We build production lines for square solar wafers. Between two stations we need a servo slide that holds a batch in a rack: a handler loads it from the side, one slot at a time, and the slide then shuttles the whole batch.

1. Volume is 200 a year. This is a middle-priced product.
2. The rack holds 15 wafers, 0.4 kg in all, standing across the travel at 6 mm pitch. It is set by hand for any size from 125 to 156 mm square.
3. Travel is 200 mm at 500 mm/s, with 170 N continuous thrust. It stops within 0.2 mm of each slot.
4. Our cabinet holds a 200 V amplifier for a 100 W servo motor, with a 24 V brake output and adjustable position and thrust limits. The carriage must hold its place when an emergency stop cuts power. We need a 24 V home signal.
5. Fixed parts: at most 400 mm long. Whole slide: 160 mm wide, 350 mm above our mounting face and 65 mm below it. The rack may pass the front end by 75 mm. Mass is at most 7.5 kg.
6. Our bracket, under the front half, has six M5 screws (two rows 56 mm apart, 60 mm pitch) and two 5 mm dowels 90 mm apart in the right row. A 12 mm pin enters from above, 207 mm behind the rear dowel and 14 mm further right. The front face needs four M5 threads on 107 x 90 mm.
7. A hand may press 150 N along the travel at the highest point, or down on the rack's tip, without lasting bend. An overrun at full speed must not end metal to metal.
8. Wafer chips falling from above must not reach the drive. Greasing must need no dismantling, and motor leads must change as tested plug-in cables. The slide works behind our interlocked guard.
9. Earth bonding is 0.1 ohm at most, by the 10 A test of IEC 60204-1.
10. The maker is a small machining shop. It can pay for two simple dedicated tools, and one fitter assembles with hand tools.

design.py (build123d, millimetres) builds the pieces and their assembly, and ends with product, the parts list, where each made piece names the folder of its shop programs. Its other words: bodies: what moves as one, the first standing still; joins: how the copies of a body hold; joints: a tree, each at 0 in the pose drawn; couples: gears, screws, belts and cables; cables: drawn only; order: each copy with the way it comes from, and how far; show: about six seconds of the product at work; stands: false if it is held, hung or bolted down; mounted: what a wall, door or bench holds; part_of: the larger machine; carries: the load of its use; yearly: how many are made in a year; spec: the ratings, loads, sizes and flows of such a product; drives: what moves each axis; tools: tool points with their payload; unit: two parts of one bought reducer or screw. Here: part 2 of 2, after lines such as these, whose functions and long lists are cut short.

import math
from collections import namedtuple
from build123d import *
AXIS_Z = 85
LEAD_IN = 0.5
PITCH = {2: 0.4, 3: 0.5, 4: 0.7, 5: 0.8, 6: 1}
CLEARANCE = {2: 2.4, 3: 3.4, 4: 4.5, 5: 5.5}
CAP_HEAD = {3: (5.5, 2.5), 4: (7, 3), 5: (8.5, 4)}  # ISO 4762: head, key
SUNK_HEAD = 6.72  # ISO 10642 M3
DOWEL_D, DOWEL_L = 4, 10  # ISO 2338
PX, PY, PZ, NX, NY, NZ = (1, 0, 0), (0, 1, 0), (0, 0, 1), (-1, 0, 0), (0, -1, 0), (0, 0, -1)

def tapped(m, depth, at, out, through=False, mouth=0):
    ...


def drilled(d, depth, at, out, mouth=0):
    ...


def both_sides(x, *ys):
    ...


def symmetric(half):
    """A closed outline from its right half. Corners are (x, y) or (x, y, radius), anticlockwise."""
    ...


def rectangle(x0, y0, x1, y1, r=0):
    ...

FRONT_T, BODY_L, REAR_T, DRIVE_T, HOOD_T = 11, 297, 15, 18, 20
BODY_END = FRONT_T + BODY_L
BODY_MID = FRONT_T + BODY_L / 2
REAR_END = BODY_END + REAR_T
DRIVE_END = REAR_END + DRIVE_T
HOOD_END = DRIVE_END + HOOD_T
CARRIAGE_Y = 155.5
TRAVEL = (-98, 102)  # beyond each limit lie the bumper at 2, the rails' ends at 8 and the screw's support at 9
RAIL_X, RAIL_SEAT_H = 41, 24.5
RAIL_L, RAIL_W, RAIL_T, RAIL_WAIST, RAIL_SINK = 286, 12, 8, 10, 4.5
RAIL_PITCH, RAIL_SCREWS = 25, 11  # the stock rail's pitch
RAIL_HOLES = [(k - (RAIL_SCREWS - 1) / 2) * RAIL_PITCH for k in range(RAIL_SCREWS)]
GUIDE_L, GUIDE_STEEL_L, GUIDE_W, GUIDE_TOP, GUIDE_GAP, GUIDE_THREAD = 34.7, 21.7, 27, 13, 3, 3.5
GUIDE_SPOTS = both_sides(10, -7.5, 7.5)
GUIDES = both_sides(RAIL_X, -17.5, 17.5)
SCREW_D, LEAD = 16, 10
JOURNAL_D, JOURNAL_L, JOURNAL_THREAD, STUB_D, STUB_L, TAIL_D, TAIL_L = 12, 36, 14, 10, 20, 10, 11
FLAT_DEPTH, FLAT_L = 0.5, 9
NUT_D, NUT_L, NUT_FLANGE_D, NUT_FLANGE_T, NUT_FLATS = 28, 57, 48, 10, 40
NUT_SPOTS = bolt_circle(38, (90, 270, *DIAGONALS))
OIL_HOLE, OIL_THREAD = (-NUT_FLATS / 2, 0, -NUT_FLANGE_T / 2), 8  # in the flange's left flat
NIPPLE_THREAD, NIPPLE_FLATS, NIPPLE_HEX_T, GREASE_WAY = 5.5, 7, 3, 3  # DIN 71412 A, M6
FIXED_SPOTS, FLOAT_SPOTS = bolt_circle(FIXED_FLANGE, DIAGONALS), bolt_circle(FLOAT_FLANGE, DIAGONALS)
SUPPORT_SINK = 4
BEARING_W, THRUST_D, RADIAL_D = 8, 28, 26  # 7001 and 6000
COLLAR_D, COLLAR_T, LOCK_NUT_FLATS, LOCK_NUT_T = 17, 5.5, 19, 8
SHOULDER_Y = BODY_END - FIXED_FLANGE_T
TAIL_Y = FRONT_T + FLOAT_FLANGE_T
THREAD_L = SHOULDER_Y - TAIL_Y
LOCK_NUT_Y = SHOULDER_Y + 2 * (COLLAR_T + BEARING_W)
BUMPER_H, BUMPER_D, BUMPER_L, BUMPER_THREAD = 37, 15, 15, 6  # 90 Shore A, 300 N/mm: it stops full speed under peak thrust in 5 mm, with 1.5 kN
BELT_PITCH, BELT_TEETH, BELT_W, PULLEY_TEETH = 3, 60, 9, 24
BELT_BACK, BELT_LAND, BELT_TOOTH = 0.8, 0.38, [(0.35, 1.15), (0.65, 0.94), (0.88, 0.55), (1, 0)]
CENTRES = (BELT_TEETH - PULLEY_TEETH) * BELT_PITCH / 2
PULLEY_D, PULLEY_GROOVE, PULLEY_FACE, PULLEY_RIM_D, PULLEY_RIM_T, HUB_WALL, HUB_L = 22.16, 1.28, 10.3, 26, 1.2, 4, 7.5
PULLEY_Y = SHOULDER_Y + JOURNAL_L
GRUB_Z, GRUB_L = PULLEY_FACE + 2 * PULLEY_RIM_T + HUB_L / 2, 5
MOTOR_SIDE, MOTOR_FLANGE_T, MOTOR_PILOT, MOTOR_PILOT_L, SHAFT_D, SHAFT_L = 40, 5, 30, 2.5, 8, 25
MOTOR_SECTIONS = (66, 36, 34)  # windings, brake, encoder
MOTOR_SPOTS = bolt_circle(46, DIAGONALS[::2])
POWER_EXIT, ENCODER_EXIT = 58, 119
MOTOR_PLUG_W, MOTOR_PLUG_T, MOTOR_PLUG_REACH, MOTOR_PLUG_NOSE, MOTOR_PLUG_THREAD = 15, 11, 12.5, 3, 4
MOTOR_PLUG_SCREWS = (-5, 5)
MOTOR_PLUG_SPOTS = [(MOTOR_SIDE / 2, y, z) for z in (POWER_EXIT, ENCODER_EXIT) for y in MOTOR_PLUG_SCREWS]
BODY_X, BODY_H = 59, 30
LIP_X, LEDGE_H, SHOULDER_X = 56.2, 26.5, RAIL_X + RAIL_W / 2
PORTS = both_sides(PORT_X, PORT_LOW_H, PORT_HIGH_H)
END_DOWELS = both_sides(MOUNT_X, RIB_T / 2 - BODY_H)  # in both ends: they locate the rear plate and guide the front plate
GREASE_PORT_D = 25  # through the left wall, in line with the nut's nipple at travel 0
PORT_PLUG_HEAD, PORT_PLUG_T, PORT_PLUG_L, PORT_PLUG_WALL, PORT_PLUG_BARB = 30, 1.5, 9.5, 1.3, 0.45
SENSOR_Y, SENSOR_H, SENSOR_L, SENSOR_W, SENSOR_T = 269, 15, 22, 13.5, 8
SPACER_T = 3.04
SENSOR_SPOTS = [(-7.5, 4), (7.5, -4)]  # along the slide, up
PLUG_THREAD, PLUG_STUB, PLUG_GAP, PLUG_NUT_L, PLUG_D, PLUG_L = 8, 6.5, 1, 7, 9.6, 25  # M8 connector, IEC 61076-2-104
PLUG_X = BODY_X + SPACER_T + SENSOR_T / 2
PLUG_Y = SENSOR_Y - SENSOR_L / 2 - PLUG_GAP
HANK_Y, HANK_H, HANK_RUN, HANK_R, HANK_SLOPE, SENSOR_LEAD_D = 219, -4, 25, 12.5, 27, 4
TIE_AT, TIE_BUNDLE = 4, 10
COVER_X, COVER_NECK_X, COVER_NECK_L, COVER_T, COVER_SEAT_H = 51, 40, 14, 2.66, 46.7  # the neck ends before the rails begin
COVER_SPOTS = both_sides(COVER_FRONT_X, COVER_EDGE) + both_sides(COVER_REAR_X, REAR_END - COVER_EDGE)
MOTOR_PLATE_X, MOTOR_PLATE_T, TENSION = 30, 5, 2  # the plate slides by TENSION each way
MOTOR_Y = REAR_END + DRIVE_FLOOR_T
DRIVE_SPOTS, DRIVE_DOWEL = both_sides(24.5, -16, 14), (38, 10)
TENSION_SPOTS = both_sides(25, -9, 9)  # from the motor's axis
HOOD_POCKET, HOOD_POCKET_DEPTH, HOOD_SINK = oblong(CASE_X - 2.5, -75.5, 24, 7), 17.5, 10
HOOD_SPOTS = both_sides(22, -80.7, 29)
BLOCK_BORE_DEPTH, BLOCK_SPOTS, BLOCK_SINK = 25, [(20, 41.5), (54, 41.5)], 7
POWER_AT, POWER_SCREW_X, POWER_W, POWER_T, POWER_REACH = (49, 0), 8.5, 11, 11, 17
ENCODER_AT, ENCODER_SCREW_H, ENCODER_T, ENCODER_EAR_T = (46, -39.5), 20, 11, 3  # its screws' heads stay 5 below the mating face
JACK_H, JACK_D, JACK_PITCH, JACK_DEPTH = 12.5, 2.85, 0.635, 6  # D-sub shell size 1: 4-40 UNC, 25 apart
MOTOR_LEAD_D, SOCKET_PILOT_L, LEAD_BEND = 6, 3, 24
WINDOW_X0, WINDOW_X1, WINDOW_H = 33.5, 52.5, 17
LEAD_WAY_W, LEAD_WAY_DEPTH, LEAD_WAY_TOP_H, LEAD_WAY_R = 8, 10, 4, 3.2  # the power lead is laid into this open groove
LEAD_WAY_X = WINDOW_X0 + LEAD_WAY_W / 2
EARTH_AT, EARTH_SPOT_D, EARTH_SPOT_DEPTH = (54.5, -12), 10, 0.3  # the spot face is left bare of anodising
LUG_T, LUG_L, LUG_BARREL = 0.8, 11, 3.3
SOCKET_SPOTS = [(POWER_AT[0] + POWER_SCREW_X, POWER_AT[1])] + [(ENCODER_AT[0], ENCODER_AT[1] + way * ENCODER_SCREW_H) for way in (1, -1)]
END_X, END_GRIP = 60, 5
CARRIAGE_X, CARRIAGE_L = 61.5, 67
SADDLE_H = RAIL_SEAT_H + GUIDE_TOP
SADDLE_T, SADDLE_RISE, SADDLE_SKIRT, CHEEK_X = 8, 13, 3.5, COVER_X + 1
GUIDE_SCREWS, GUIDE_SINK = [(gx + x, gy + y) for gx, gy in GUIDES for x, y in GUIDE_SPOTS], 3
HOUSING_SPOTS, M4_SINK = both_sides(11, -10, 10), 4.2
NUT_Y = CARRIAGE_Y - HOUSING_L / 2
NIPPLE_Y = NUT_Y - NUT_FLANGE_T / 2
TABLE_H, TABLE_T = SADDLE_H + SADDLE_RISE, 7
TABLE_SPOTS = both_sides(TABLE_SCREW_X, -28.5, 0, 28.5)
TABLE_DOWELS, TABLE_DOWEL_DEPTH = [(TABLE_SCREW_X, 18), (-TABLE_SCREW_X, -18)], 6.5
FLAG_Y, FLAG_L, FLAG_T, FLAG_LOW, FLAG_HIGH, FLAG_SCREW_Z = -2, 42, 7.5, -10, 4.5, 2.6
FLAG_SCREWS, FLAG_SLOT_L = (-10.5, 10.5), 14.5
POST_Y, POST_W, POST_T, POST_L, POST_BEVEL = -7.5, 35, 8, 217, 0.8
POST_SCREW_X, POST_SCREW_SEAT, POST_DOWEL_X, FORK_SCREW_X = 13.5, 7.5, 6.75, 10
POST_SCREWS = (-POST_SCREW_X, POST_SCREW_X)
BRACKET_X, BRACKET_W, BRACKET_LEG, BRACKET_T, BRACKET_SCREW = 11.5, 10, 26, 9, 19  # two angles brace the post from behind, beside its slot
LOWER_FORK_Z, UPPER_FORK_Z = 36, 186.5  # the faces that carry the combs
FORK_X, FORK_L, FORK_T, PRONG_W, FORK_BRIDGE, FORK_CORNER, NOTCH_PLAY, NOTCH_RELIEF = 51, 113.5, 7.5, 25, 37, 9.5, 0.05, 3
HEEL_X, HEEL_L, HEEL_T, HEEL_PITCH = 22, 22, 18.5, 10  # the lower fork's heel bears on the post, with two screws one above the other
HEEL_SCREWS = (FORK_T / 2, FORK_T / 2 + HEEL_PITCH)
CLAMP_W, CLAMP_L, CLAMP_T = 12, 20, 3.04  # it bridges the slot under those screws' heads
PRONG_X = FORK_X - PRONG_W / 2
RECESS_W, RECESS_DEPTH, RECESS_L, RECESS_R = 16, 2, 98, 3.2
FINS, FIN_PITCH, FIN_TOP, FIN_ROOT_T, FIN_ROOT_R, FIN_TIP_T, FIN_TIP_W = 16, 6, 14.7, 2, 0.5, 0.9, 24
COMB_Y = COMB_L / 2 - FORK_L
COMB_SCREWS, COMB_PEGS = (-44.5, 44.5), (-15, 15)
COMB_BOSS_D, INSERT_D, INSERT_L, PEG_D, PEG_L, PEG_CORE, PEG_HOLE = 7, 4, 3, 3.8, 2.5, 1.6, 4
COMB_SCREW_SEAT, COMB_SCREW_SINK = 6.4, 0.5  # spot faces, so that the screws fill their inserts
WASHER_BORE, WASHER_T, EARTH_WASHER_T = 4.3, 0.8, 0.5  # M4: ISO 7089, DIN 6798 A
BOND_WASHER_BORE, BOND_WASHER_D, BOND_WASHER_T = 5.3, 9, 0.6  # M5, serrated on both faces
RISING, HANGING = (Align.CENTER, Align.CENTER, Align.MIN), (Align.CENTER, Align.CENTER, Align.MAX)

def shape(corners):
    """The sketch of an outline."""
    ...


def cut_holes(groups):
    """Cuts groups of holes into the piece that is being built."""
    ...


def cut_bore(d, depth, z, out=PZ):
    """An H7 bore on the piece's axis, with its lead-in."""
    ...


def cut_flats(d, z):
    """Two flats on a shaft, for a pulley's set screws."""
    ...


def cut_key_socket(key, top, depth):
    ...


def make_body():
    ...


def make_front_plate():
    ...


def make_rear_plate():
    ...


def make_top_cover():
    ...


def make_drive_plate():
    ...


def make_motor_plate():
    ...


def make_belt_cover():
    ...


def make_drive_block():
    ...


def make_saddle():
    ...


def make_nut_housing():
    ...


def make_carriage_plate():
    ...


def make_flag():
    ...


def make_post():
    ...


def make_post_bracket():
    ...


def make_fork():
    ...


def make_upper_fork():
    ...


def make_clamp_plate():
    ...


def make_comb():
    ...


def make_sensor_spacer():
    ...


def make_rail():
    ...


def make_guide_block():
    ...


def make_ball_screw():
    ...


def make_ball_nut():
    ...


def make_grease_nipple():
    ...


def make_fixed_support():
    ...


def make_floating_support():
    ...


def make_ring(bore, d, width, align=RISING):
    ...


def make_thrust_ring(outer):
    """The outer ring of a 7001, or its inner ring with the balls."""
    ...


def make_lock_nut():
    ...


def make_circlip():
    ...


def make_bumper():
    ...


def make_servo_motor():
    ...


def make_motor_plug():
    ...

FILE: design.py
def make_motor_shaft():
    with BuildPart() as shaft:
        with Locations((0, 0, -SHAFT_L)):
            Cylinder(SHAFT_D / 2, SHAFT_L + MOTOR_SECTIONS[0], align=RISING)
        chamfer(shaft.edges().sort_by(Axis.Z)[0], 0.4)
        cut_flats(SHAFT_D, FLAT_L / 2 - SHAFT_L)
    return shaft.part


def make_pulley(bore):
    hub = bore / 2 + HUB_WALL
    with BuildPart() as pulley:
        with BuildSketch(Plane.XY.offset(PULLEY_RIM_T)):
            Circle(PULLEY_D / 2)
            with PolarLocations(PULLEY_D / 2, PULLEY_TEETH):
                RectangleRounded(2 * PULLEY_GROOVE, 2, 0.88, mode=Mode.SUBTRACT)
        extrude(amount=PULLEY_FACE)
        with Locations((0, 0, 0), (0, 0, PULLEY_RIM_T + PULLEY_FACE)):
            Cylinder(PULLEY_RIM_D / 2, PULLEY_RIM_T, align=RISING)
        with Locations((0, 0, GRUB_Z)):
            Cylinder(hub, HUB_L)
        cut_bore(bore, GRUB_Z + HUB_L / 2, 0, NZ)
        cut_holes([tapped(4, hub - 2.5, [(x * hub, y * hub, GRUB_Z)], (x, y, 0), True) for x, y, _ in (PX, PY)])
    return pulley.part


def make_belt():
    r = PULLEY_TEETH * BELT_PITCH / (2 * math.pi)

    def spot(s, h):
        """The point that lies s along the pitch line and h outside it."""
        lap, s = divmod(s, math.pi * r + CENTRES)
        x, y = ((r + h) * math.cos(s / r), (r + h) * math.sin(s / r)) if s < math.pi * r else (-r - h, math.pi * r - s)
        return (-x, -CENTRES - y) if lap % 2 else (x, y)

    tooth = [(-u, depth) for u, depth in reversed(BELT_TOOTH)] + BELT_TOOTH
    with BuildPart() as belt:
        with BuildSketch():
            with Locations((0, -CENTRES / 2)):
                SlotCenterToCenter(CENTRES, 2 * (r + BELT_BACK), rotation=90)
            Polygon(*[spot(k * BELT_PITCH + u, -BELT_LAND - depth) for k in range(BELT_TEETH) for u, depth in tooth], align=None, mode=Mode.SUBTRACT)
        extrude(amount=BELT_W / 2, both=True)
    return belt.part


def make_home_sensor():
    with BuildPart() as sensor:
        Box(SENSOR_L, SENSOR_W, SENSOR_T, align=RISING)
        fillet(sensor.edges().filter_by(Axis.Z).group_by(Axis.X)[-1], 1)
        with Locations(Plane((-SENSOR_L / 2, 0, SENSOR_T / 2), z_dir=(-1, 0, 0))):  # the M8 connector
            Cylinder(PLUG_THREAD / 2 - 0.5, PLUG_GAP, align=RISING)
            with Locations((0, 0, PLUG_GAP)):
                Cylinder(PLUG_THREAD / 2, PLUG_STUB - PLUG_GAP, align=RISING)
        with Locations((SENSOR_L / 4, SENSOR_W / 2, SENSOR_T / 2)):  # the sensing face
            Box(7, 0.6, 6, mode=Mode.SUBTRACT)
        with Locations(*SENSOR_SPOTS):
            Hole(1.1)
    return sensor.part


def make_plug_nut():
    with BuildPart() as nut:
        Cylinder(PLUG_D / 2 + 0.2, PLUG_NUT_L, align=RISING)
        chamfer(nut.edges().filter_by(GeomType.CIRCLE), 0.4)
        cut_holes([drilled(PLUG_THREAD, PLUG_STUB, [(0, 0, 0)], NZ)])
    return nut.part


def make_sensor_plug():
    r = PLUG_D / 2
    with BuildPart() as plug:
        with BuildSketch(Plane.XZ):
            Polygon((0, 0), (r, 0), (r, 9), (r - 0.6, 9.5), (r - 0.6, 10.5), (r - 0.3, 11), (r - 0.3, 13), (r - 0.7, 13.5), (r - 1, PLUG_L), (0, PLUG_L), align=None)
        revolve(axis=Axis.Z)
    return plug.part


def make_cable_tie():
    with BuildPart() as tie:
        Cylinder(TIE_BUNDLE / 2 + 1, 2.5)
        Hole(TIE_BUNDLE / 2)
        with Locations((TIE_BUNDLE / 2 + 2, 0, 0)):  # the head, and the cut tail
            Box(3.6, 5, 4.7)
            Box(4.5, 1, 2.5, align=(Align.MIN, Align.CENTER, Align.CENTER))
    return tie.part


def make_power_socket():
    grip_x, grip_w = LEAD_WAY_X - POWER_AT[0], LEAD_WAY_W - 0.4
    with BuildPart() as socket:
        extrude(shape(rectangle(grip_x - grip_w / 2, -POWER_W / 2, POWER_REACH, POWER_W / 2)), -POWER_T)
        fillet(socket.edges().filter_by(Axis.X).group_by(Axis.Z)[0], 1)
        with BuildSketch(Plane.XY.offset(-POWER_T / 2)):  # the latch
            Polygon((10, 5), (11.5, 5), (11.5, 7.5), (17.5, 7.5), (17.5, 9), (10, 9), align=None)
        extrude(amount=2, both=True)
        with Locations(Plane((POWER_REACH, 0, -POWER_T / 2), x_dir=PY, z_dir=PX)), GridLocations(3.2, 4, 3, 2):  # U, V, W, PE and the brake's two poles
            Box(2.4, 2.8, 5, align=HANGING, mode=Mode.SUBTRACT)
        with BuildSketch():  # the cable grip lies in the drive plate's groove, and keeps the socket from turning
            with Locations((grip_x, 0)):
                add(shape(symmetric([(grip_w / 2, -POWER_W / 2), (grip_w / 2, LEAD_WAY_TOP_H - 0.2, LEAD_WAY_R)])))
        extrude(amount=LEAD_WAY_W)
        with Locations((POWER_SCREW_X, 0)):
            Hole(CLEARANCE[3] / 2)
    return socket.part


def make_encoder_socket():
    knuckle = (27, 3.5)
    with BuildPart() as socket:
        with BuildSketch():
            RectangleRounded(20, 33, 3)
        extrude(amount=-ENCODER_T)
        with BuildSketch():  # the two ears
            SlotCenterToCenter(2 * ENCODER_SCREW_H, 7, rotation=90)
            with Locations((0, ENCODER_SCREW_H), (0, -ENCODER_SCREW_H)):
                Circle(CLEARANCE[3] / 2, mode=Mode.SUBTRACT)
        extrude(amount=-ENCODER_EAR_T)
        with BuildSketch(Plane.XY.offset(-ENCODER_T)) as shell:  # the keyed mouth, D-sub shell size 1: 16.9 x 8.4
            Trapezoid(17.9, 8.4, 80, rotation=90)
            fillet(shell.vertices(), 2.5)
        extrude(amount=6, mode=Mode.SUBTRACT)
        with Locations((0, JACK_H, -ENCODER_T), (0, -JACK_H, -ENCODER_T)):  # threads for the plug's jack screws
            Cylinder(JACK_D / 2, JACK_DEPTH, align=RISING, mode=Mode.SUBTRACT)
        extrude(shape(rectangle(5, 12, 10, 20, 1)), -7.2)  # the locking lever's lug
        with BuildSketch(Plane.XY.offset(-2), Plane.XY.offset(-6)):  # its two arms
            Polygon((8, 17), (25.5, 3), (28, 6), (8, 20), align=None)
        extrude(amount=-1.2)
        with BuildSketch(Plane.XY.offset(-3)):  # its bail
            Polygon((8, -6.5), (19, -7), (24, -5), (28.5, 1.5), (26, 2.5), (22.5, -2.5), (18.5, -4), (8, -3.5), align=None)
            Polygon((16, -1), (25, -0.5), (25, 1.5), (16, 1), align=None)
        extrude(amount=-3)
        with Locations((*knuckle, -1.5)):
            Cylinder(3, 6.2, align=HANGING)
            Hole(1.2)
        with BuildSketch():  # the cable grip is its pilot in the drive plate's window
            RectangleRounded(MOTOR_LEAD_D + 2, WINDOW_H - 0.4, 2)
        extrude(amount=SOCKET_PILOT_L)
    return socket.part


def make_earth_lug():
    with BuildPart() as lug:
        with BuildSketch():
            Circle(4)
            Rectangle(7, 2.8, align=(Align.MAX, Align.CENTER))
            Circle(2.15, mode=Mode.SUBTRACT)
        extrude(amount=LUG_T)
        with Locations(Plane((-LUG_L, 0, LUG_BARREL / 2 + 0.1), z_dir=PX)):
            add(make_ring(1.8, LUG_BARREL, 4.8))
    return lug.part


def make_port_plug():
    r, panel = GREASE_PORT_D / 2 - 0.05, BODY_X - LIP_X
    with BuildPart() as plug:
        with BuildSketch(Plane.XZ):  # the fingers' barbs catch behind the wall
            Polygon((r - PORT_PLUG_WALL, 0), (r - PORT_PLUG_WALL, -PORT_PLUG_L), (r - LEAD_IN, -PORT_PLUG_L), (r + PORT_PLUG_BARB, -panel - 1), (r, -panel), (r, 0), align=None)
        revolve(axis=Axis.Z)
        with Locations((0, 0, -0.8)), PolarLocations(r, 6):
            Box(4 * PORT_PLUG_WALL, 2.3, PORT_PLUG_L, align=HANGING, mode=Mode.SUBTRACT)
        Cylinder(PORT_PLUG_HEAD / 2, PORT_PLUG_T, align=RISING)
        fillet(plug.edges().sort_by(Axis.Z)[-1], 0.8)
    return plug.part


def shank(m, length):
    with BuildPart() as rod:
        Cylinder(m / 2, length, align=HANGING)
        chamfer(rod.edges().sort_by(Axis.Z)[0], 0.12 * m)
    return rod.part


def make_cap_screw(m, length):
    head, key = CAP_HEAD[m]
    with BuildPart() as screw:
        Cylinder(head / 2, m, align=RISING)
        chamfer(screw.edges().sort_by(Axis.Z)[-1], 0.1 * m)
        add(shank(m, length))
        cut_key_socket(key, m, 0.55 * m)
    return screw.part


def make_round_head_screw(m, length, head, height, key=0):
    with BuildPart() as screw:
        Cylinder(head / 2, height, align=RISING)
        fillet(screw.edges().sort_by(Axis.Z)[-1], head / 4)
        add(shank(m, length))
        if key:
            cut_key_socket(key, height, 0.6 * height)
        else:
            with Locations((0, 0, height)), PolarLocations(0, 2, 0, 180):  # a cross recess
                Box(0.9 * m, m / 4, 1.2 * height, mode=Mode.SUBTRACT)
    return screw.part


def make_countersunk_screw():
    with BuildPart() as screw:
        Cone(1.5, SUNK_HEAD / 2, SUNK_HEAD / 2 - 1.5, align=HANGING)
        add(shank(3, 8))
        cut_key_socket(2, 0, 1.3)
    return screw.part


def make_set_screw(m, length):
    with BuildPart() as screw:
        add(shank(m, length))
        cut_key_socket(m / 2, 0, 0.4 * length)
    return screw.part


def make_dowel():
    with BuildPart() as dowel:
        Cylinder(DOWEL_D / 2, DOWEL_L, align=RISING)
        chamfer(dowel.edges().filter_by(GeomType.CIRCLE), 0.4)
    return dowel.part


# ================================================================ places
def point(x, y, h):
    return [x, y, AXIS_Z + h]


def up(x, y, h):
    return Location(point(x, y, h))


def down(x, y, h):
    return Location(point(x, y, h), (0, 180, 0))


def forward(y, x=0, h=0):
    """The piece's Z points to the front, its Y up."""
    return Location(point(x, y, h), (90, 0, 0))


def rearward(y, x=0, h=0):
    return Location(point(x, y, h), (-90, 0, 0))


def outward(x, y, h):
    """The piece's Z points to the right, its Y up."""
    return Plane(point(x, y, h), x_dir=PY, z_dir=PX).location


def leftward(x, y, h):
    return Plane(point(x, y, h), x_dir=NY, z_dir=NX).location


DECK_H = TABLE_H + TABLE_T
POST_MID = CARRIAGE_Y + POST_Y
POST_BACK = POST_MID + POST_T / 2
FORKS = [down(0, POST_BACK, DECK_H + LOWER_FORK_Z), up(0, POST_BACK, DECK_H + UPPER_FORK_Z)]
COMBS = [fork * Location((x, y, 0), (0, 180, 0)) for fork in FORKS for x, y in both_sides(PRONG_X, COMB_Y)]
DOWELS = ([forward(BODY_END + DOWEL_L / 2, x, h) for x, h in END_DOWELS] + [forward(REAR_END + DOWEL_L / 2, *DRIVE_DOWEL)]
          + [up(x, CARRIAGE_Y + y, TABLE_H - TABLE_DOWEL_DEPTH) for x, y in TABLE_DOWELS] + [up(x, y, DECK_H - DOWEL_L / 2) for x, y in both_sides(POST_DOWEL_X, POST_MID)]
          + [up(0, CARRIAGE_Y, SADDLE_H - TABLE_DOWEL_DEPTH)] + [forward(FRONT_T + DOWEL_L / 2, x, h) for x, h in END_DOWELS])
BRACKET_SCREWS = ([up(x, y, DECK_H + BRACKET_T) for x, y in both_sides(BRACKET_X, POST_BACK + BRACKET_SCREW)]
                  + [rearward(POST_BACK + BRACKET_T, x, h) for x, h in both_sides(BRACKET_X, DECK_H + BRACKET_SCREW)])
LUG_Y = DRIVE_END - EARTH_SPOT_DEPTH + EARTH_WASHER_T
GRUBS = [place for d, h in ((STUB_D, 0), (SHAFT_D, -CENTRES)) for top in [d / 2 - FLAT_DEPTH + GRUB_L]
         for place in (outward(top, PULLEY_Y + GRUB_Z, h), down(0, PULLEY_Y + GRUB_Z, h - top))]
MOTOR_PLUGS = [outward(MOTOR_SIDE / 2, MOTOR_Y - z, -CENTRES) for z in (POWER_EXIT, ENCODER_EXIT)]
HANK = outward(PLUG_X, HANK_Y, HANK_H) * Rot(0, 0, HANK_SLOPE)  # the sensor's spare lead hangs in two turns round this place


def on_hank(angle, r, out, back=0):
    """A point of the coiled lead, and its direction there."""
    c, s = math.cos(math.radians(angle)), math.sin(math.radians(angle))
    at = (HANK * Pos(r * c - back, r * s, out)).position
    return ["frame", list(at), list((HANK * Pos(-s, c, 0)).position - HANK.position)]


def hank_turn(r, out_low, out_high):
    return [on_hank(a, r, out, HANK_RUN) for a, out in zip((90, 180, 270), out_low)] + [on_hank(a, HANK_R, out_high) for a in (270, 0, 90)]


if __name__ == "__main__":
    rail, guide_block, bracket, comb, bumper, dowel = make_rail(), make_guide_block(), make_post_bracket(), make_comb(), make_bumper(), make_dowel()
    thrust_outer, thrust_inner = make_thrust_ring(True), make_thrust_ring(False)
    collar, seal = make_ring(JOURNAL_D, COLLAR_D, COLLAR_T), make_ring(COLLAR_D, THRUST_D - 4, 3)
    insert, washer = make_ring(3, INSERT_D, INSERT_L, HANGING), make_ring(WASHER_BORE, 9, WASHER_T)
    earth_washer, bond_washer = make_ring(WASHER_BORE, 8, EARTH_WASHER_T), make_ring(BOND_WASHER_BORE, BOND_WASHER_D, BOND_WASHER_T)
    cap = {size: make_cap_screw(*size) for size in [(3, 8), (3, 12), (3, 16), (4, 8), (4, 10), (4, 12), (4, 16), (4, 20), (5, 10), (5, 16), (5, 20), (5, 40)]}
    cover_screw, grub = make_countersunk_screw(), make_set_screw(4, GRUB_L)
    comb_screw, pan_screw = make_round_head_screw(3, 8, 5.7, 1.65, 2), make_round_head_screw(2, 14, 4, 1.6)
    assembly = Compound(children=[
        forward(BODY_MID) * make_body(),  # Body-1
        forward(FRONT_T) * make_front_plate(),  # Front plate-1
        forward(REAR_END) * make_rear_plate(),  # Rear plate-1
        up(0, 0, COVER_SEAT_H) * make_top_cover(),  # Top cover-1
        forward(DRIVE_END) * make_drive_plate(),  # Drive plate-1
        forward(MOTOR_Y + MOTOR_PLATE_T, 0, -CENTRES) * make_motor_plate(),  # Motor plate-1
        forward(HOOD_END) * make_belt_cover(),  # Belt cover-1
        forward(HOOD_END) * make_drive_block(),  # Drive block-1
        up(0, CARRIAGE_Y, SADDLE_H) * make_saddle(),  # Saddle-1
        forward(CARRIAGE_Y) * make_nut_housing(),  # Nut housing-1
        up(0, CARRIAGE_Y, TABLE_H) * make_carriage_plate(),  # Carriage plate-1
        outward(CARRIAGE_X, CARRIAGE_Y + FLAG_Y, SADDLE_H + FLAG_SCREW_Z) * make_flag(),  # Flag-1
        forward(POST_BACK, 0, DECK_H) * make_post(),  # Post-1
        *[outward(x, y, DECK_H) * bracket for x, y in both_sides(BRACKET_X, POST_BACK)],  # Post bracket
        FORKS[0] * make_fork(),  # Fork-1
        FORKS[1] * make_upper_fork(),  # Upper fork-1
        rearward(POST_BACK, 0, DECK_H + LOWER_FORK_Z - sum(HEEL_SCREWS) / 2) * make_clamp_plate(),  # Clamp plate-1
        *[place * comb for place in COMBS],  # Comb
        outward(BODY_X, SENSOR_Y, SENSOR_H) * make_sensor_spacer(),  # Sensor spacer-1
        *[up(x, y, RAIL_SEAT_H) * rail for x, y in both_sides(RAIL_X, BODY_MID)],  # Rail
        *[up(x, CARRIAGE_Y + y, RAIL_SEAT_H) * guide_block for x, y in GUIDES],  # Guide block
        forward(SHOULDER_Y) * make_ball_screw(),  # Ball screw-1
        rearward(NUT_Y) * make_ball_nut(),  # Ball nut-1
        leftward(-NUT_FLATS / 2, NIPPLE_Y, 0) * make_grease_nipple(),  # Grease nipple-1
        forward(BODY_END) * make_fixed_support(),  # Fixed support-1
        rearward(SHOULDER_Y) * make_ring(THRUST_D - 4, THRUST_D, COLLAR_T),  # Support cap-1
        *[place * seal for place in (rearward(SHOULDER_Y), forward(LOCK_NUT_Y))],  # Support seal
        *[rearward(SHOULDER_Y + COLLAR_T + k * BEARING_W) * thrust_outer for k in (0, 1)],  # Fixed bearing outer ring
        *[rearward(SHOULDER_Y + COLLAR_T + k * BEARING_W) * thrust_inner for k in (0, 1)],  # Fixed bearing inner ring
        *[place * collar for place in (rearward(SHOULDER_Y), forward(LOCK_NUT_Y))],  # Spacer collar
        rearward(LOCK_NUT_Y) * make_lock_nut(),  # Lock nut-1
        outward(JOURNAL_D / 2 + 3, LOCK_NUT_Y + LOCK_NUT_T / 2, 0) * make_set_screw(3, 3),  # Lock nut set screw-1
        rearward(FRONT_T) * make_floating_support(),  # Floating support-1
        forward(TAIL_Y) * make_ring(15.3, RADIAL_D, BEARING_W),  # Floating bearing outer ring-1
        forward(TAIL_Y) * make_ring(TAIL_D, 15.1, BEARING_W),  # Floating bearing inner ring-1
        forward(TAIL_Y - BEARING_W) * make_circlip(),  # Circlip-1
        *[place * bumper for place in (rearward(FRONT_T, 0, BUMPER_H), forward(BODY_END, 0, BUMPER_H))],  # Bumper
        forward(MOTOR_Y, 0, -CENTRES) * make_servo_motor(),  # Servo motor-1
        forward(MOTOR_Y, 0, -CENTRES) * make_motor_shaft(),  # Motor shaft-1
        MOTOR_PLUGS[0] * make_motor_plug(),  # Power plug-1
        MOTOR_PLUGS[1] * make_motor_plug(),  # Encoder plug-1
        *[place * Location((0, y, MOTOR_PLUG_T)) * pan_screw for place in MOTOR_PLUGS for y in MOTOR_PLUG_SCREWS],  # Plug screw
        rearward(PULLEY_Y) * make_pulley(STUB_D),  # Screw pulley-1
        rearward(PULLEY_Y, 0, -CENTRES) * make_pulley(SHAFT_D),  # Motor pulley-1
        forward(PULLEY_Y + PULLEY_RIM_T + PULLEY_FACE / 2) * make_belt(),  # Belt-1
        outward(BODY_X + SPACER_T, SENSOR_Y, SENSOR_H) * make_home_sensor(),  # Home sensor-1
        forward(PLUG_Y, PLUG_X, SENSOR_H) * make_plug_nut(),  # Plug ring-1
        forward(PLUG_Y - PLUG_NUT_L, PLUG_X, SENSOR_H) * make_sensor_plug(),  # Sensor plug-1
        HANK * Plane((-TIE_AT, HANK_R + 1.6, 0), x_dir=(0, -1, 1), z_dir=PX).location * make_cable_tie(),  # Cable tie-1
        forward(DRIVE_END, *POWER_AT) * make_power_socket(),  # Power socket-1
        forward(DRIVE_END, *ENCODER_AT) * make_encoder_socket(),  # Encoder socket-1
        rearward(LUG_Y, *EARTH_AT) * make_earth_lug(),  # Earth lug-1
        leftward(-BODY_X, NIPPLE_Y, 0) * make_port_plug(),  # Grease port plug-1
        *[place * dowel for place in DOWELS],  # Dowel
        *[place * Location((0, y, 0), (0, 180, 0)) * insert for place in COMBS for y in COMB_SCREWS],  # Comb insert
        *[place * Location((0, y, RECESS_DEPTH + COMB_SCREW_SINK - FORK_T), (0, 180, 0)) * comb_screw for place in COMBS for y in COMB_SCREWS],  # Comb screw
        *[up(x, BODY_MID + y, RAIL_SEAT_H + RAIL_T - RAIL_SINK) * cap[3, 8] for x, y in both_sides(RAIL_X, *RAIL_HOLES)],  # Rail screw
        *[forward(FRONT_T - END_GRIP, x, h) * cap[5, 16] for x, h in PORTS],  # Front plate screw
        *[rearward(BODY_END + END_GRIP + BOND_WASHER_T, x, h) * cap[5, 16] for x, h in PORTS],  # Rear plate screw
        *[rearward(y, x, h) * bond_washer for y, spots in ((BODY_END + END_GRIP, PORTS), (MOTOR_Y, DRIVE_SPOTS)) for x, h in spots],  # Bonding washer
        *[place * cap[5, 10] for place in (forward(FRONT_T - END_GRIP, 0, BUMPER_H), rearward(BODY_END + END_GRIP, 0, BUMPER_H))],  # Bumper screw
        *[forward(SHOULDER_Y + SUPPORT_SINK, x, h) * cap[4, 16] for x, h in FIXED_SPOTS],  # Fixed support screw
        *[rearward(TAIL_Y - SUPPORT_SINK, x, h) * cap[4, 8] for x, h in FLOAT_SPOTS],  # Floating support screw
        *[forward(NUT_Y - NUT_FLANGE_T, x, h) * cap[5, 20] for x, h in NUT_SPOTS],  # Nut flange screw
        *[up(x, CARRIAGE_Y + y, SADDLE_H + SADDLE_T - GUIDE_SINK) * cap[3, 8] for x, y in GUIDE_SCREWS],  # Guide block screw
        *[up(x, CARRIAGE_Y + y, SADDLE_H + SADDLE_T - M4_SINK) * cap[4, 12] for x, y in HOUSING_SPOTS],  # Housing screw
        *[up(x, y, COVER_SEAT_H + COVER_T) * cover_screw for x, y in COVER_SPOTS],  # Top cover screw
        *[up(x, CARRIAGE_Y + y, DECK_H - M4_SINK) * cap[4, 10] for x, y in TABLE_SPOTS],  # Carriage plate screw
        *[down(x, POST_MID, TABLE_H + M4_SINK) * cap[4, 10] for x in POST_SCREWS],  # Post screw
        *[place * cap[5, 16] for place in BRACKET_SCREWS],  # Bracket screw
        *[rearward(POST_BACK + CLAMP_T, 0, DECK_H + LOWER_FORK_Z - z) * cap[4, 20] for z in HEEL_SCREWS],  # Fork screw
        *[rearward(POST_BACK, x, h) * cap[4, 20] for x, h in both_sides(FORK_SCREW_X, DECK_H + UPPER_FORK_Z + HEEL_T / 2)],  # Fork screw
        *[rearward(MOTOR_Y + MOTOR_PLATE_T, x, h - CENTRES) * washer for x, h in TENSION_SPOTS],  # Washer
        *[rearward(MOTOR_Y + MOTOR_PLATE_T + WASHER_T, x, h - CENTRES) * cap[4, 12] for x, h in TENSION_SPOTS],  # Motor plate screw
        *[forward(MOTOR_Y - MOTOR_FLANGE_T, x, h - CENTRES) * cap[4, 10] for x, h in MOTOR_SPOTS],  # Motor screw
        *[rearward(MOTOR_Y + BOND_WASHER_T, x, h) * cap[5, 16] for x, h in DRIVE_SPOTS],  # Drive plate screw
        *[place * grub for place in GRUBS],  # Pulley set screw
        *[rearward(HOOD_END - HOOD_SINK, x, h) * cap[3, 16] for x, h in HOOD_SPOTS],  # Belt cover screw
        *[rearward(HOOD_END - BLOCK_SINK, x, h) * cap[5, 40] for x, h in BLOCK_SPOTS],  # Drive block screw
        rearward(DRIVE_END + POWER_T, *SOCKET_SPOTS[0]) * cap[3, 16],  # Connector screw-1
        *[rearward(DRIVE_END + ENCODER_EAR_T, x, h) * cap[3, 8] for x, h in SOCKET_SPOTS[1:]],  # Socket ear screw
        *[rearward(y, *EARTH_AT) * earth_washer for y in (LUG_Y - EARTH_WASHER_T, LUG_Y + LUG_T)],  # Earth washer
        rearward(LUG_Y + LUG_T + EARTH_WASHER_T, *EARTH_AT) * cap[4, 10],  # Earth screw-1
        *[outward(CARRIAGE_X + FLAG_T, CARRIAGE_Y + FLAG_Y + y, SADDLE_H + FLAG_SCREW_Z) * cap[3, 12] for y in FLAG_SCREWS],  # Flag screw
        *[outward(BODY_X + SPACER_T + SENSOR_T, SENSOR_Y + y, SENSOR_H + h) * pan_screw for y, h in SENSOR_SPOTS],  # Sensor screw
    ])


# ================================================================ the product
def made(name, finish="aluminium", material="aluminium 6061-T6"):
    return {name: {"folder": name.lower().replace(" ", "_"), "material": material, "finish": finish}}


def bought(what, material, finish, grams, *threads, **more):
    return {"bought": what, "material": material, "finish": finish, "grams": grams, **({"threads": list(threads)} if threads else {}), **more}


def thread(d, start, end, male=False, pitch=None):
    return {"male": male, "d": d, "pitch": pitch or PITCH[d], "from": list(start), "to": list(end)}


def copies(name, last, first=1):
    return [f"{name}-{k}" for k in range(first, last + 1)]


def put(what, way=None, travel=30):
    return {"put": [what] if isinstance(what, str) else what, **({"from": list(way), "travel": travel} if way else {})}

def through_window(plug):
    """A motor plug, on its finished lead, comes from behind through the drive plate's window."""
    aside, rise = WINDOW_X0 + 0.5 + MOTOR_PLUG_NOSE - MOTOR_SIDE / 2, CENTRES + ENCODER_AT[1]
    return {"put": [plug], "path": [[aside, 0, 0], [0, 0, rise], [0, sum(MOTOR_SECTIONS) + DRIVE_T, 0]]}


def fork_group(k, fork, way):
    """Fork k with its two combs, which come from that side."""
    back = [-v for v in way]
    combs = [step for c in (2 * k - 1, 2 * k) for step in (
        {"group": f"comb {c}", "steps": [put(f"Comb-{c}"), put(copies("Comb insert", 2 * c, 2 * c - 1), back)]}, put(f"@comb {c}", way))]
    return {"group": f"fork {k}", "steps": [put(fork), *combs, put(copies("Comb screw", 4 * k, 4 * k - 3), back)]}


GUIDE = f"profile rail and carriage miniature 12, standard, {RAIL_L} long, two carriages, 2.84 kN"
SCREW = f"ball screw and nut 16 x 10, thread {THREAD_L} long, 10.8 kN"
SUPPORT = "bearing support unit FK12, two angular contact ball bearings 7001 back to back, sealed"
MOTOR = "AC servo motor APM-SA01ACN2-8, 200 V 100 W, 3000 rpm, 0.318 N m, with 24 V spring brake and 2048-line encoder, shaft ordered with two flats"
CORDSET = "sensor cable plug M8 A, 3 pins, straight, moulded, 60 V, 3 A"
OUTLET_X, LEAD_WAY_Y, LEAD_BEND_H, LEAD_SLOPE = (MOTOR_SIDE + MOTOR_PLUG_T) / 2, DRIVE_END - LEAD_WAY_W / 2, -22, math.radians(25)
STRAND = SENSOR_LEAD_D / 2 + 0.1

product = {
    "name": "Wafer transfer slide",
    "yearly": 200,
    "pieces": {
        **made("Body", "#d8d6d4 anodised", "aluminium 6063-T6"),
        **made("Front plate", "#7c7f84 anodised"),
        **made("Rear plate"),
        **made("Top cover", "#eeeeec anodised", "aluminium 5052-H32"),
        **made("Drive plate", "#17181c anodised"),
        **made("Motor plate"),
        **made("Belt cover"),
        **made("Drive block"),
        **made("Saddle", "#17181c anodised"),
        **made("Nut housing"),
        **made("Carriage plate"),
        **made("Flag", "stainless steel", "stainless steel 303"),
        **made("Post"),
        **made("Post bracket"),
        **made("Fork"),
        **made("Upper fork"),
        **made("Clamp plate", "stainless steel", "stainless steel 304"),
        **made("Comb", "#1478c8 plastic", "acetal (POM)"),
        **made("Sensor spacer", material="aluminium 5052-H32"),
        "Rail": bought(GUIDE, "bearing steel", "blackened steel", 186),
        "Guide block": bought(GUIDE, "bearing steel", "blackened steel", 34, *[thread(3, (x, y, GUIDE_TOP), (x, y, GUIDE_TOP - GUIDE_THREAD)) for x, y in GUIDE_SPOTS]),
        "Ball screw": bought(SCREW, "bearing steel", "bright steel", 455, thread(SCREW_D, (0, 0, 0), (0, 0, THREAD_L), True, LEAD),
                             thread(JOURNAL_D, (0, 0, -JOURNAL_L), (0, 0, JOURNAL_THREAD - JOURNAL_L), True, 1)),
        "Ball nut": bought(SCREW, "bearing steel", "grey steel", 241, thread(SCREW_D, (0, 0, -NUT_FLANGE_T), (0, 0, NUT_L - NUT_FLANGE_T), pitch=LEAD),
                           thread(6, OIL_HOLE, (OIL_HOLE[0] + OIL_THREAD, *OIL_HOLE[1:]))),
        "Grease nipple": bought("grease nipple M6, DIN 71412 A, straight", "zinc steel", "zinc steel", 3.1, thread(6, (0, 0, -NIPPLE_THREAD), (0, 0, 0), True)),
        "Fixed support": bought(SUPPORT, "steel", "blackened steel", 145),
        "Support cap": bought(SUPPORT, "steel", "blackened steel", 7),
        "Support seal": bought(SUPPORT, "rubber NBR", "black rubber", 1),
        "Fixed bearing outer ring": bought(SUPPORT, "bearing steel", "ground steel", 11),
        "Fixed bearing inner ring": bought(SUPPORT, "bearing steel", "ground steel", 11),
        "Spacer collar": bought(SUPPORT, "steel", "ground steel", 5),
        "Lock nut": bought("bearing lock nut M12x1 for FK12", "steel", "blackened steel", 12, thread(JOURNAL_D, (0, 0, 0), (0, 0, LOCK_NUT_T), pitch=1),
                           thread(3, (JOURNAL_D / 2, 0, LOCK_NUT_T / 2), (LOCK_NUT_FLATS / 2, 0, LOCK_NUT_T / 2))),
        "Floating support": bought("bearing support housing FF12", "steel", "blackened steel", 78),
        "Floating bearing outer ring": {"bought": "BEARING 6000"},
        "Floating bearing inner ring": {"bought": "BEARING 6000"},
        "Circlip": bought("shaft circlip DIN 471 10 x 1, groove 9.6 x 1.1", "spring steel", "blackened spring steel", 0.4),
        "Bumper": bought("urethane bumper 15 x 15, 90 Shore A, tapped steel insert M5", "rubber", "black rubber", 5, thread(5, (0, 0, 0), (0, 0, BUMPER_THREAD))),
        "Servo motor": bought(MOTOR, "aluminium", "black paint", 815, *[thread(2, (x, y, z), (x - MOTOR_PLUG_THREAD, y, z)) for x, y, z in MOTOR_PLUG_SPOTS]),
        "Motor shaft": bought(MOTOR, "steel", "bright steel", 35),
        **{name: bought(f"timing pulley HTD 3M, 24 teeth, 9 mm belt, bore {bore}", "aluminium 6061", "aluminium", 14,
                        *[thread(4, (x * bore / 2, y * bore / 2, GRUB_Z), (x * (bore / 2 + HUB_WALL), y * (bore / 2 + HUB_WALL), GRUB_Z)) for x, y, _ in (PX, PY)])
           for name, bore in (("Screw pulley", STUB_D), ("Motor pulley", SHAFT_D))},
        "Belt": bought("timing belt round-tooth 3 mm, 9 wide, endless, 180 long, 60 teeth", "rubber", "black rubber", 3.5, flexible=True),
        "Home sensor": bought("miniature photoelectric proximity sensor 24 V 0.5 W, NPN, 15 mm range, M8 connector", "ABS", "#4f93d8 plastic", 8,
                              thread(PLUG_THREAD, (-SENSOR_L / 2 - PLUG_GAP, 0, SENSOR_T / 2), (-SENSOR_L / 2 - PLUG_STUB, 0, SENSOR_T / 2), True, 1)),
        "Plug ring": bought(CORDSET, "brass", "brass", 2, thread(PLUG_THREAD, (0, 0, 0), (0, 0, PLUG_STUB), pitch=1)),
        "Sensor plug": bought(CORDSET, "PVC", "#7fc596 plastic", 3),
        "Cable tie": bought("cable tie 2.5 x 100, nylon, 80 N", "pa66", "#2fae72 plastic", 0.3, flexible=True),
        "Power socket": bought("motor power socket, 6 poles, angled, latching, with cable grip, 250 V, 6 A", "PA6 V0", "black plastic", 6),
        "Encoder socket": bought("encoder socket D-sub, 15 poles, flanged metal housing with 4-40 jack threads, locking lever and cable grip", "zinc", "nickel", 30,
                                 *[thread(JACK_D, (0, h, -ENCODER_T), (0, h, JACK_DEPTH - ENCODER_T), pitch=JACK_PITCH) for h in (JACK_H, -JACK_H)]),
        "Power plug": bought("servo motor power and brake plug, 6 poles, angled, keyed, with cable grip, 250 V, 6 A", "PA6 V0", "black plastic", 5),
        "Encoder plug": bought("servo encoder plug, 15 poles, angled, keyed, shielded, with cable grip", "PA6 V0", "black plastic", 5),
        "Earth washer": bought("serrated lock washer DIN 6798 A 4.3", "stainless steel", "stainless steel", 0.2),
        "Earth lug": bought("crimp ring terminal M4, bare, 0.5-1.5 mm2", "copper, tinned", "tin", 0.6),
        "Bonding washer": bought("serrated safety washer S 5, 5.3 x 9 x 0.6", "stainless steel", "stainless steel", 0.2),
        "Grease port plug": bought("hole plug 25 mm, flat head 30, panel 0.8 to 3.2", "pa66", "black plastic", 1.95),
        **{name: {"bought": size, "finish": "stainless steel"} for name, size in {
            "Dowel": "ISO2338 4x10", "Washer": "ISO7089 M4", "Comb screw": "ISO7380 M3x8", "Top cover screw": "ISO10642 M3x8", "Sensor screw": "ISO7045 M2x14",
            "Front plate screw": "ISO4762 M5x16", "Rear plate screw": "ISO4762 M5x16", "Bumper screw": "ISO4762 M5x10", "Fixed support screw": "ISO4762 M4x16",
            "Floating support screw": "ISO4762 M4x8", "Nut flange screw": "ISO4762 M5x20", "Guide block screw": "ISO4762 M3x8", "Housing screw": "ISO4762 M4x12",
            "Carriage plate screw": "ISO4762 M4x10", "Plug screw": "ISO7045 M2x14", "Motor plate screw": "ISO4762 M4x12",
            "Motor screw": "ISO4762 M4x10", "Drive plate screw": "ISO4762 M5x16", "Belt cover screw": "ISO4762 M3x16", "Drive block screw": "ISO4762 M5x40",
            "Connector screw": "ISO4762 M3x16", "Earth screw": "ISO4762 M4x10", "Flag screw": "ISO4762 M3x12", "Pulley set screw": "ISO4026 M4x5",
            "Lock nut set screw": "ISO4026 M3x3", "Socket ear screw": "ISO4762 M3x8"}.items()},
        **{name: {"bought": size, "finish": "blackened steel"} for name, size in {  # class 12.9; in aluminium the M4 are tightened to 3 kN and the M5 to 5 kN
            "Rail screw": "ISO4762 M3x8", "Post screw": "ISO4762 M4x10", "Bracket screw": "ISO4762 M5x16", "Fork screw": "ISO4762 M4x20"}.items()},
        "Comb insert": {"bought": "INSERT M3x3"},
    },
    "bodies": {
        "frame": ["Body-1"],
        "carriage": ["Saddle-1", "Nut housing-1", "Carriage plate-1", "Flag-1", "Post-1", "Ball nut-1", "Grease nipple-1", "Fork-1", "Upper fork-1", "Clamp plate-1", *copies("Dowel", 8, 4),
                     *[c for name, count in {"Post bracket": 2, "Comb": 4, "Guide block": 4, "Comb insert": 8, "Comb screw": 8, "Nut flange screw": 6, "Guide block screw": 16, "Housing screw": 4,
                                             "Carriage plate screw": 6, "Post screw": 2, "Bracket screw": 4, "Fork screw": 4, "Flag screw": 2}.items() for c in copies(name, count)]],
        "screw": ["Ball screw-1", "Lock nut-1", "Lock nut set screw-1", "Floating bearing inner ring-1", "Circlip-1", "Screw pulley-1",
                  *copies("Fixed bearing inner ring", 2), *copies("Spacer collar", 2), *copies("Pulley set screw", 2)],
        "rotor": ["Motor shaft-1", "Motor pulley-1", *copies("Pulley set screw", 4, 3)],
    },
    "joins": [
        *[[dowel, host, "press"] for dowel, host in zip(copies("Dowel", 10), ["Body-1"] * 2 + ["Rear plate-1"] + ["Saddle-1"] * 2 + ["Post-1"] * 2 + ["Nut housing-1"] + ["Body-1"] * 2)],
        *[[f"Comb insert-{k}", f"Comb-{(k + 1) // 2}", "press"] for k in range(1, 9)],  # knurled and melted in
        # The floating bearing is a push fit between the screw's shoulder and the circlip.
        ["Circlip-1", "Ball screw-1", "snap"],
        ["Grease port plug-1", "Body-1", "snap"],
    ],
    "joints": [
        {"name": "travel", "type": "slide", "on": "frame", "moves": "carriage", "at": point(0, CARRIAGE_Y, SADDLE_H), "axis": PY, "range": TRAVEL},
        {"name": "screw", "type": "hinge", "on": "frame", "moves": "screw", "at": point(0, SHOULDER_Y + COLLAR_T + BEARING_W, 0), "axis": PY},
        {"name": "rotor", "type": "hinge", "on": "frame", "moves": "rotor", "at": point(0, MOTOR_Y, -CENTRES), "axis": PY},
    ],
    "couples": [
        {"follows": "screw", "drive": "travel", "ratio": -360 / LEAD, "between": ["Ball screw-1", "Ball nut-1"], "unit": True},
        {"follows": "rotor", "drive": "screw", "between": ["Motor pulley-1", "Screw pulley-1"], "belt": "Belt-1"},
    ],
    # 0.318 and 0.955 N m through the belt (95 %) and the 10 mm lead (90 %), at 3000 rpm; full speed in 0.2 s takes about 0.05 N m
    "drives": [{"joint": "travel", "by": ["Servo motor-1", "Motor shaft-1"], "rated": 170, "peak": 510, "speed": 500, "brake": True}],
    "tools": [{"on": "Fork-1", "at": point(0, POST_BACK + COMB_Y, DECK_H + (LOWER_FORK_Z + UPPER_FORK_Z) / 2), "payload_kg": 0.4}],
    # The amplifier, its fuses and the two-channel stop circuit are in the host's cabinet; the stop takes the torque off and drops the brake.
    #   200 V three-phase, amplifier, 1.4 A, 4.1 A peak: motor, by the power socket (6 A) and the power lead (U, V, W, PE, 0.5 mm2)
    #   24 V, the amplifier's brake output, 0.3 A:       brake, by two more cores of the same lead
    #   5 V, the amplifier's encoder input, 0.2 A:       encoder, by the encoder socket and the shielded encoder lead
    #   24 V, the host's home input, 20 mA:              home sensor, by its M8 plug and three-core lead, coiled until it is installed
    #   earth:                                           from the power socket's PE pole to a screw of its own on the drive plate's bare spot face, and on to the rear plate
    #                                                    and the body, each by four serrated washers and four M5 in bare threads; 0.1 ohm at most at 10 A (IEC 60204-1)
    # The amplifier's position limits, thrust limit and following-error trip guard against overruns and jams; the bumpers back them up.
    "cables": [
        {"name": "motor power and brake lead, 6 cores", "d": MOTOR_LEAD_D, "finish": "black rubber", "through": [
            ["frame", point(OUTLET_X, MOTOR_Y - POWER_EXIT + MOTOR_PLUG_REACH, -CENTRES), PY],
            ["frame", point(LEAD_WAY_X, LEAD_WAY_Y - LEAD_BEND * (1 - math.sin(LEAD_SLOPE)), LEAD_BEND_H - LEAD_BEND * math.cos(LEAD_SLOPE)), (0, math.cos(LEAD_SLOPE), math.sin(LEAD_SLOPE))],
            ["frame", point(LEAD_WAY_X, LEAD_WAY_Y, LEAD_BEND_H), PZ], ["frame", point(LEAD_WAY_X, LEAD_WAY_Y, POWER_AT[1] - POWER_W / 2), PZ]]},
        {"name": "encoder lead, 14 cores, shielded", "d": MOTOR_LEAD_D, "finish": "black rubber", "through": [
            ["frame", point(OUTLET_X, MOTOR_Y - ENCODER_EXIT + MOTOR_PLUG_REACH, -CENTRES), PY],
            ["frame", point(ENCODER_AT[0], MOTOR_Y - POWER_EXIT + MOTOR_PLUG_REACH, ENCODER_AT[1]), PY], ["frame", point(ENCODER_AT[0], DRIVE_END - SOCKET_PILOT_L, ENCODER_AT[1]), PY]]},
        {"name": "earth wire", "d": 2, "finish": "green-yellow plastic", "through": [
            ["frame", point(LEAD_WAY_X - 1, LUG_Y + LUG_BARREL / 2 + 0.1, POWER_AT[1] - POWER_W / 2), NZ],
            ["frame", point(EARTH_AT[0] - LUG_L, LUG_Y + LUG_BARREL / 2 + 0.1, EARTH_AT[1]), PX]]},
        {"name": "sensor lead, 3 cores", "d": SENSOR_LEAD_D, "finish": "black rubber", "through": [
            ["frame", point(PLUG_X, PLUG_Y - PLUG_NUT_L - PLUG_L, SENSOR_H), NY], on_hank(90, HANK_R + 2 * STRAND, 0, TIE_AT),
            *hank_turn(HANK_R + 2 * STRAND, (0, 0, -STRAND), -STRAND), *hank_turn(HANK_R, (-STRAND, 0, STRAND), STRAND),
            *[on_hank(a, HANK_R, 2.2 * STRAND, HANK_RUN + 9) for a in (90, 195)]]},
    ],
    "order": [  # screws are set with thread locker, but for those on serrated washers, which carry the earth
        put("Body-1"),
        put(copies("Dowel", 2), PY), put(copies("Dowel", 10, 9), NY),
        put(copies("Rail", 2), PZ), put(copies("Rail screw", 2 * RAIL_SCREWS), PZ),
        {"group": "spindle", "steps": [
            put(["Ball screw-1", "Ball nut-1"]), put("Grease nipple-1", NX),
            {"group": "housing", "steps": [put("Nut housing-1"), put("Dowel-8", PZ)]},
            put("@housing", PY, 240), put(copies("Nut flange screw", 6), NY),  # only snug, so that the nut can still shift
            put(["Floating bearing inner ring-1", "Floating bearing outer ring-1"], NY), put("Circlip-1", NY),
            {"group": "rear end", "steps": [
                put("Rear plate-1"), put("Dowel-3", PY), put("Bumper-2", NY), put("Bumper screw-2", PY),
                {"group": "support", "steps": [  # it is bought assembled
                    put("Fixed support-1"), *[put([f"Fixed bearing outer ring-{k}", f"Fixed bearing inner ring-{k}"], NY) for k in (2, 1)], put("Support cap-1", NY),
                    *[put(f"{name}-{k}", way) for name in ("Support seal", "Spacer collar") for k, way in ((1, NY), (2, PY))]]},
                put("@support", NY), put(copies("Fixed support screw", 4), NY)]},
            put("@rear end", PY, 70), put("Lock nut-1", PY, 40), put("Lock nut set screw-1", PX),
            {"group": "saddle", "steps": [  # the blocks are screwed on lightly, one at a time, each still on its keeper
                put("Saddle-1"), put(copies("Dowel", 5, 4), PZ),
                *[step for k in range(1, 5) for step in (put(f"Guide block-{k}", NZ), put(copies("Guide block screw", 4 * k, 4 * k - 3), PZ))]]},
            put("@saddle", PZ), put(copies("Housing screw", 4), PZ)]},  # only snug, so that the housing can still turn on its dowel
        put("@spindle", PY, 320), put(copies("Bonding washer", 4), PY), put(copies("Rear plate screw", 4), PY),  # the rails push the keepers out
        # The saddle is run along the rails, and the blocks' screws are tightened from above. At the rear limit the fixed support centres the nut:
        # its flange screws are tightened there through the open front, with a long driver, and then the housing's screws from above.
        {"group": "front end", "steps": [
            put("Front plate-1"), put("Floating support-1", PY), put(copies("Floating support screw", 4), PY), put("Bumper-1", PY), put("Bumper screw-1", NY)]},
        put("@front end", NY), put(copies("Front plate screw", 4), NY),  # tightened with the saddle at the front limit, where the nut centres the floating support
        {"group": "drive", "steps": [
            put("Drive plate-1"), put("Motor plate-1", PY), put(copies("Washer", 4), PY), put(copies("Motor plate screw", 4), PY),
            put(["Servo motor-1", "Motor shaft-1"], NY, 40), put(copies("Motor screw", 2), NY, 145)]},
        put("@drive", PY, 170), put(copies("Bonding washer", 8, 5), PY), put(copies("Drive plate screw", 4), PY),
        {"group": "belt stage", "steps": [put(["Screw pulley-1", "Motor pulley-1"]), put("Belt-1", PY)]},
        put("@belt stage", PY), put(["Pulley set screw-1", "Pulley set screw-3"], PX), put(["Pulley set screw-2", "Pulley set screw-4"], NZ, 10),
        through_window("Power plug-1"), put(copies("Plug screw", 2), PX), through_window("Encoder plug-1"), put(copies("Plug screw", 4, 3), PX),
        put("Power socket-1", PY), put("Connector screw-1", PY), put("Encoder socket-1", PY), put(copies("Socket ear screw", 2), PY),
        put("Earth washer-1", PY), put("Earth lug-1", PY), put("Earth washer-2", PY), put("Earth screw-1", PY),
        put("Belt cover-1", PY), put(copies("Belt cover screw", 4), PY),
        put("Drive block-1", PY, 50), put(copies("Drive block screw", 2), PY, 55),
        put("Top cover-1", PZ), put(copies("Top cover screw", 4), PZ),
        {"group": "mast", "steps": [
            put("Post-1"), put(copies("Dowel", 7, 6), NZ), put("Carriage plate-1", NZ), put(copies("Post screw", 2), NZ),
            *[step for k in (1, 2) for step in (put(f"Post bracket-{k}", PY), put(f"Bracket screw-{k + 2}", PY), put(f"Bracket screw-{k}", PZ))]]},
        put("@mast", PZ), put(copies("Carriage plate screw", 6), PZ),
        fork_group(1, "Fork-1", PZ), put("@fork 1", NY), put("Clamp plate-1", PY), put(copies("Fork screw", 2), PY, 50),
        fork_group(2, "Upper fork-1", NZ), put("@fork 2", NY), put(copies("Fork screw", 4, 3), PY),
        put("Flag-1", PX), put(copies("Flag screw", 2), PX),
        put("Sensor spacer-1", PX), put("Home sensor-1", PX), put(copies("Sensor screw", 2), PX),
        put(["Plug ring-1", "Sensor plug-1"], NY, 8), put("Cable tie-1", PX),
        put("Grease port plug-1", NX),  # the nut is greased through this port, and the rails through the side slots
    ],
    "show": [
        {"move": {"travel": TRAVEL[0]}, "seconds": 1.2},
        *[{"move": {"travel": TRAVEL[0] + k * FIN_PITCH}, "seconds": 0.4} for k in range(1, 5)],
        {"move": {"travel": TRAVEL[1]}, "seconds": 2},
        {"move": {"travel": 0}, "seconds": 1.2},
    ],
    "carries": [{"on": ["Comb-1", "Comb-2"], "newtons": 4}],
    # The carriage runs open, and could pinch at the end plates: the slide works behind the host's interlocked guard.
    "stands": False,
    "mounted": ["Body-1"],
    "part_of": "wafer handling line",
    "spec": {
        "grams": 6400,
        "size": [None, HOOD_END, AXIS_Z + DECK_H + POST_L],
        "volts": 200, "watts": 100,
        "work": [{"drive": "travel", "by": "motor", "out": "travel", "travel": TRAVEL[1] - TRAVEL[0], "newtons": 170, "rated": 170}],
        "loads": [  # a hand on the post's top, and on a prong's tip
            {"on": "Post-1", "newtons": 150, "way": PY, "at": point(0, POST_MID, DECK_H + POST_L)},
            {"on": "Fork-1", "newtons": 150, "way": NZ, "at": point(PRONG_X, POST_BACK - FORK_L, DECK_H + LOWER_FORK_Z)}],
    },
}
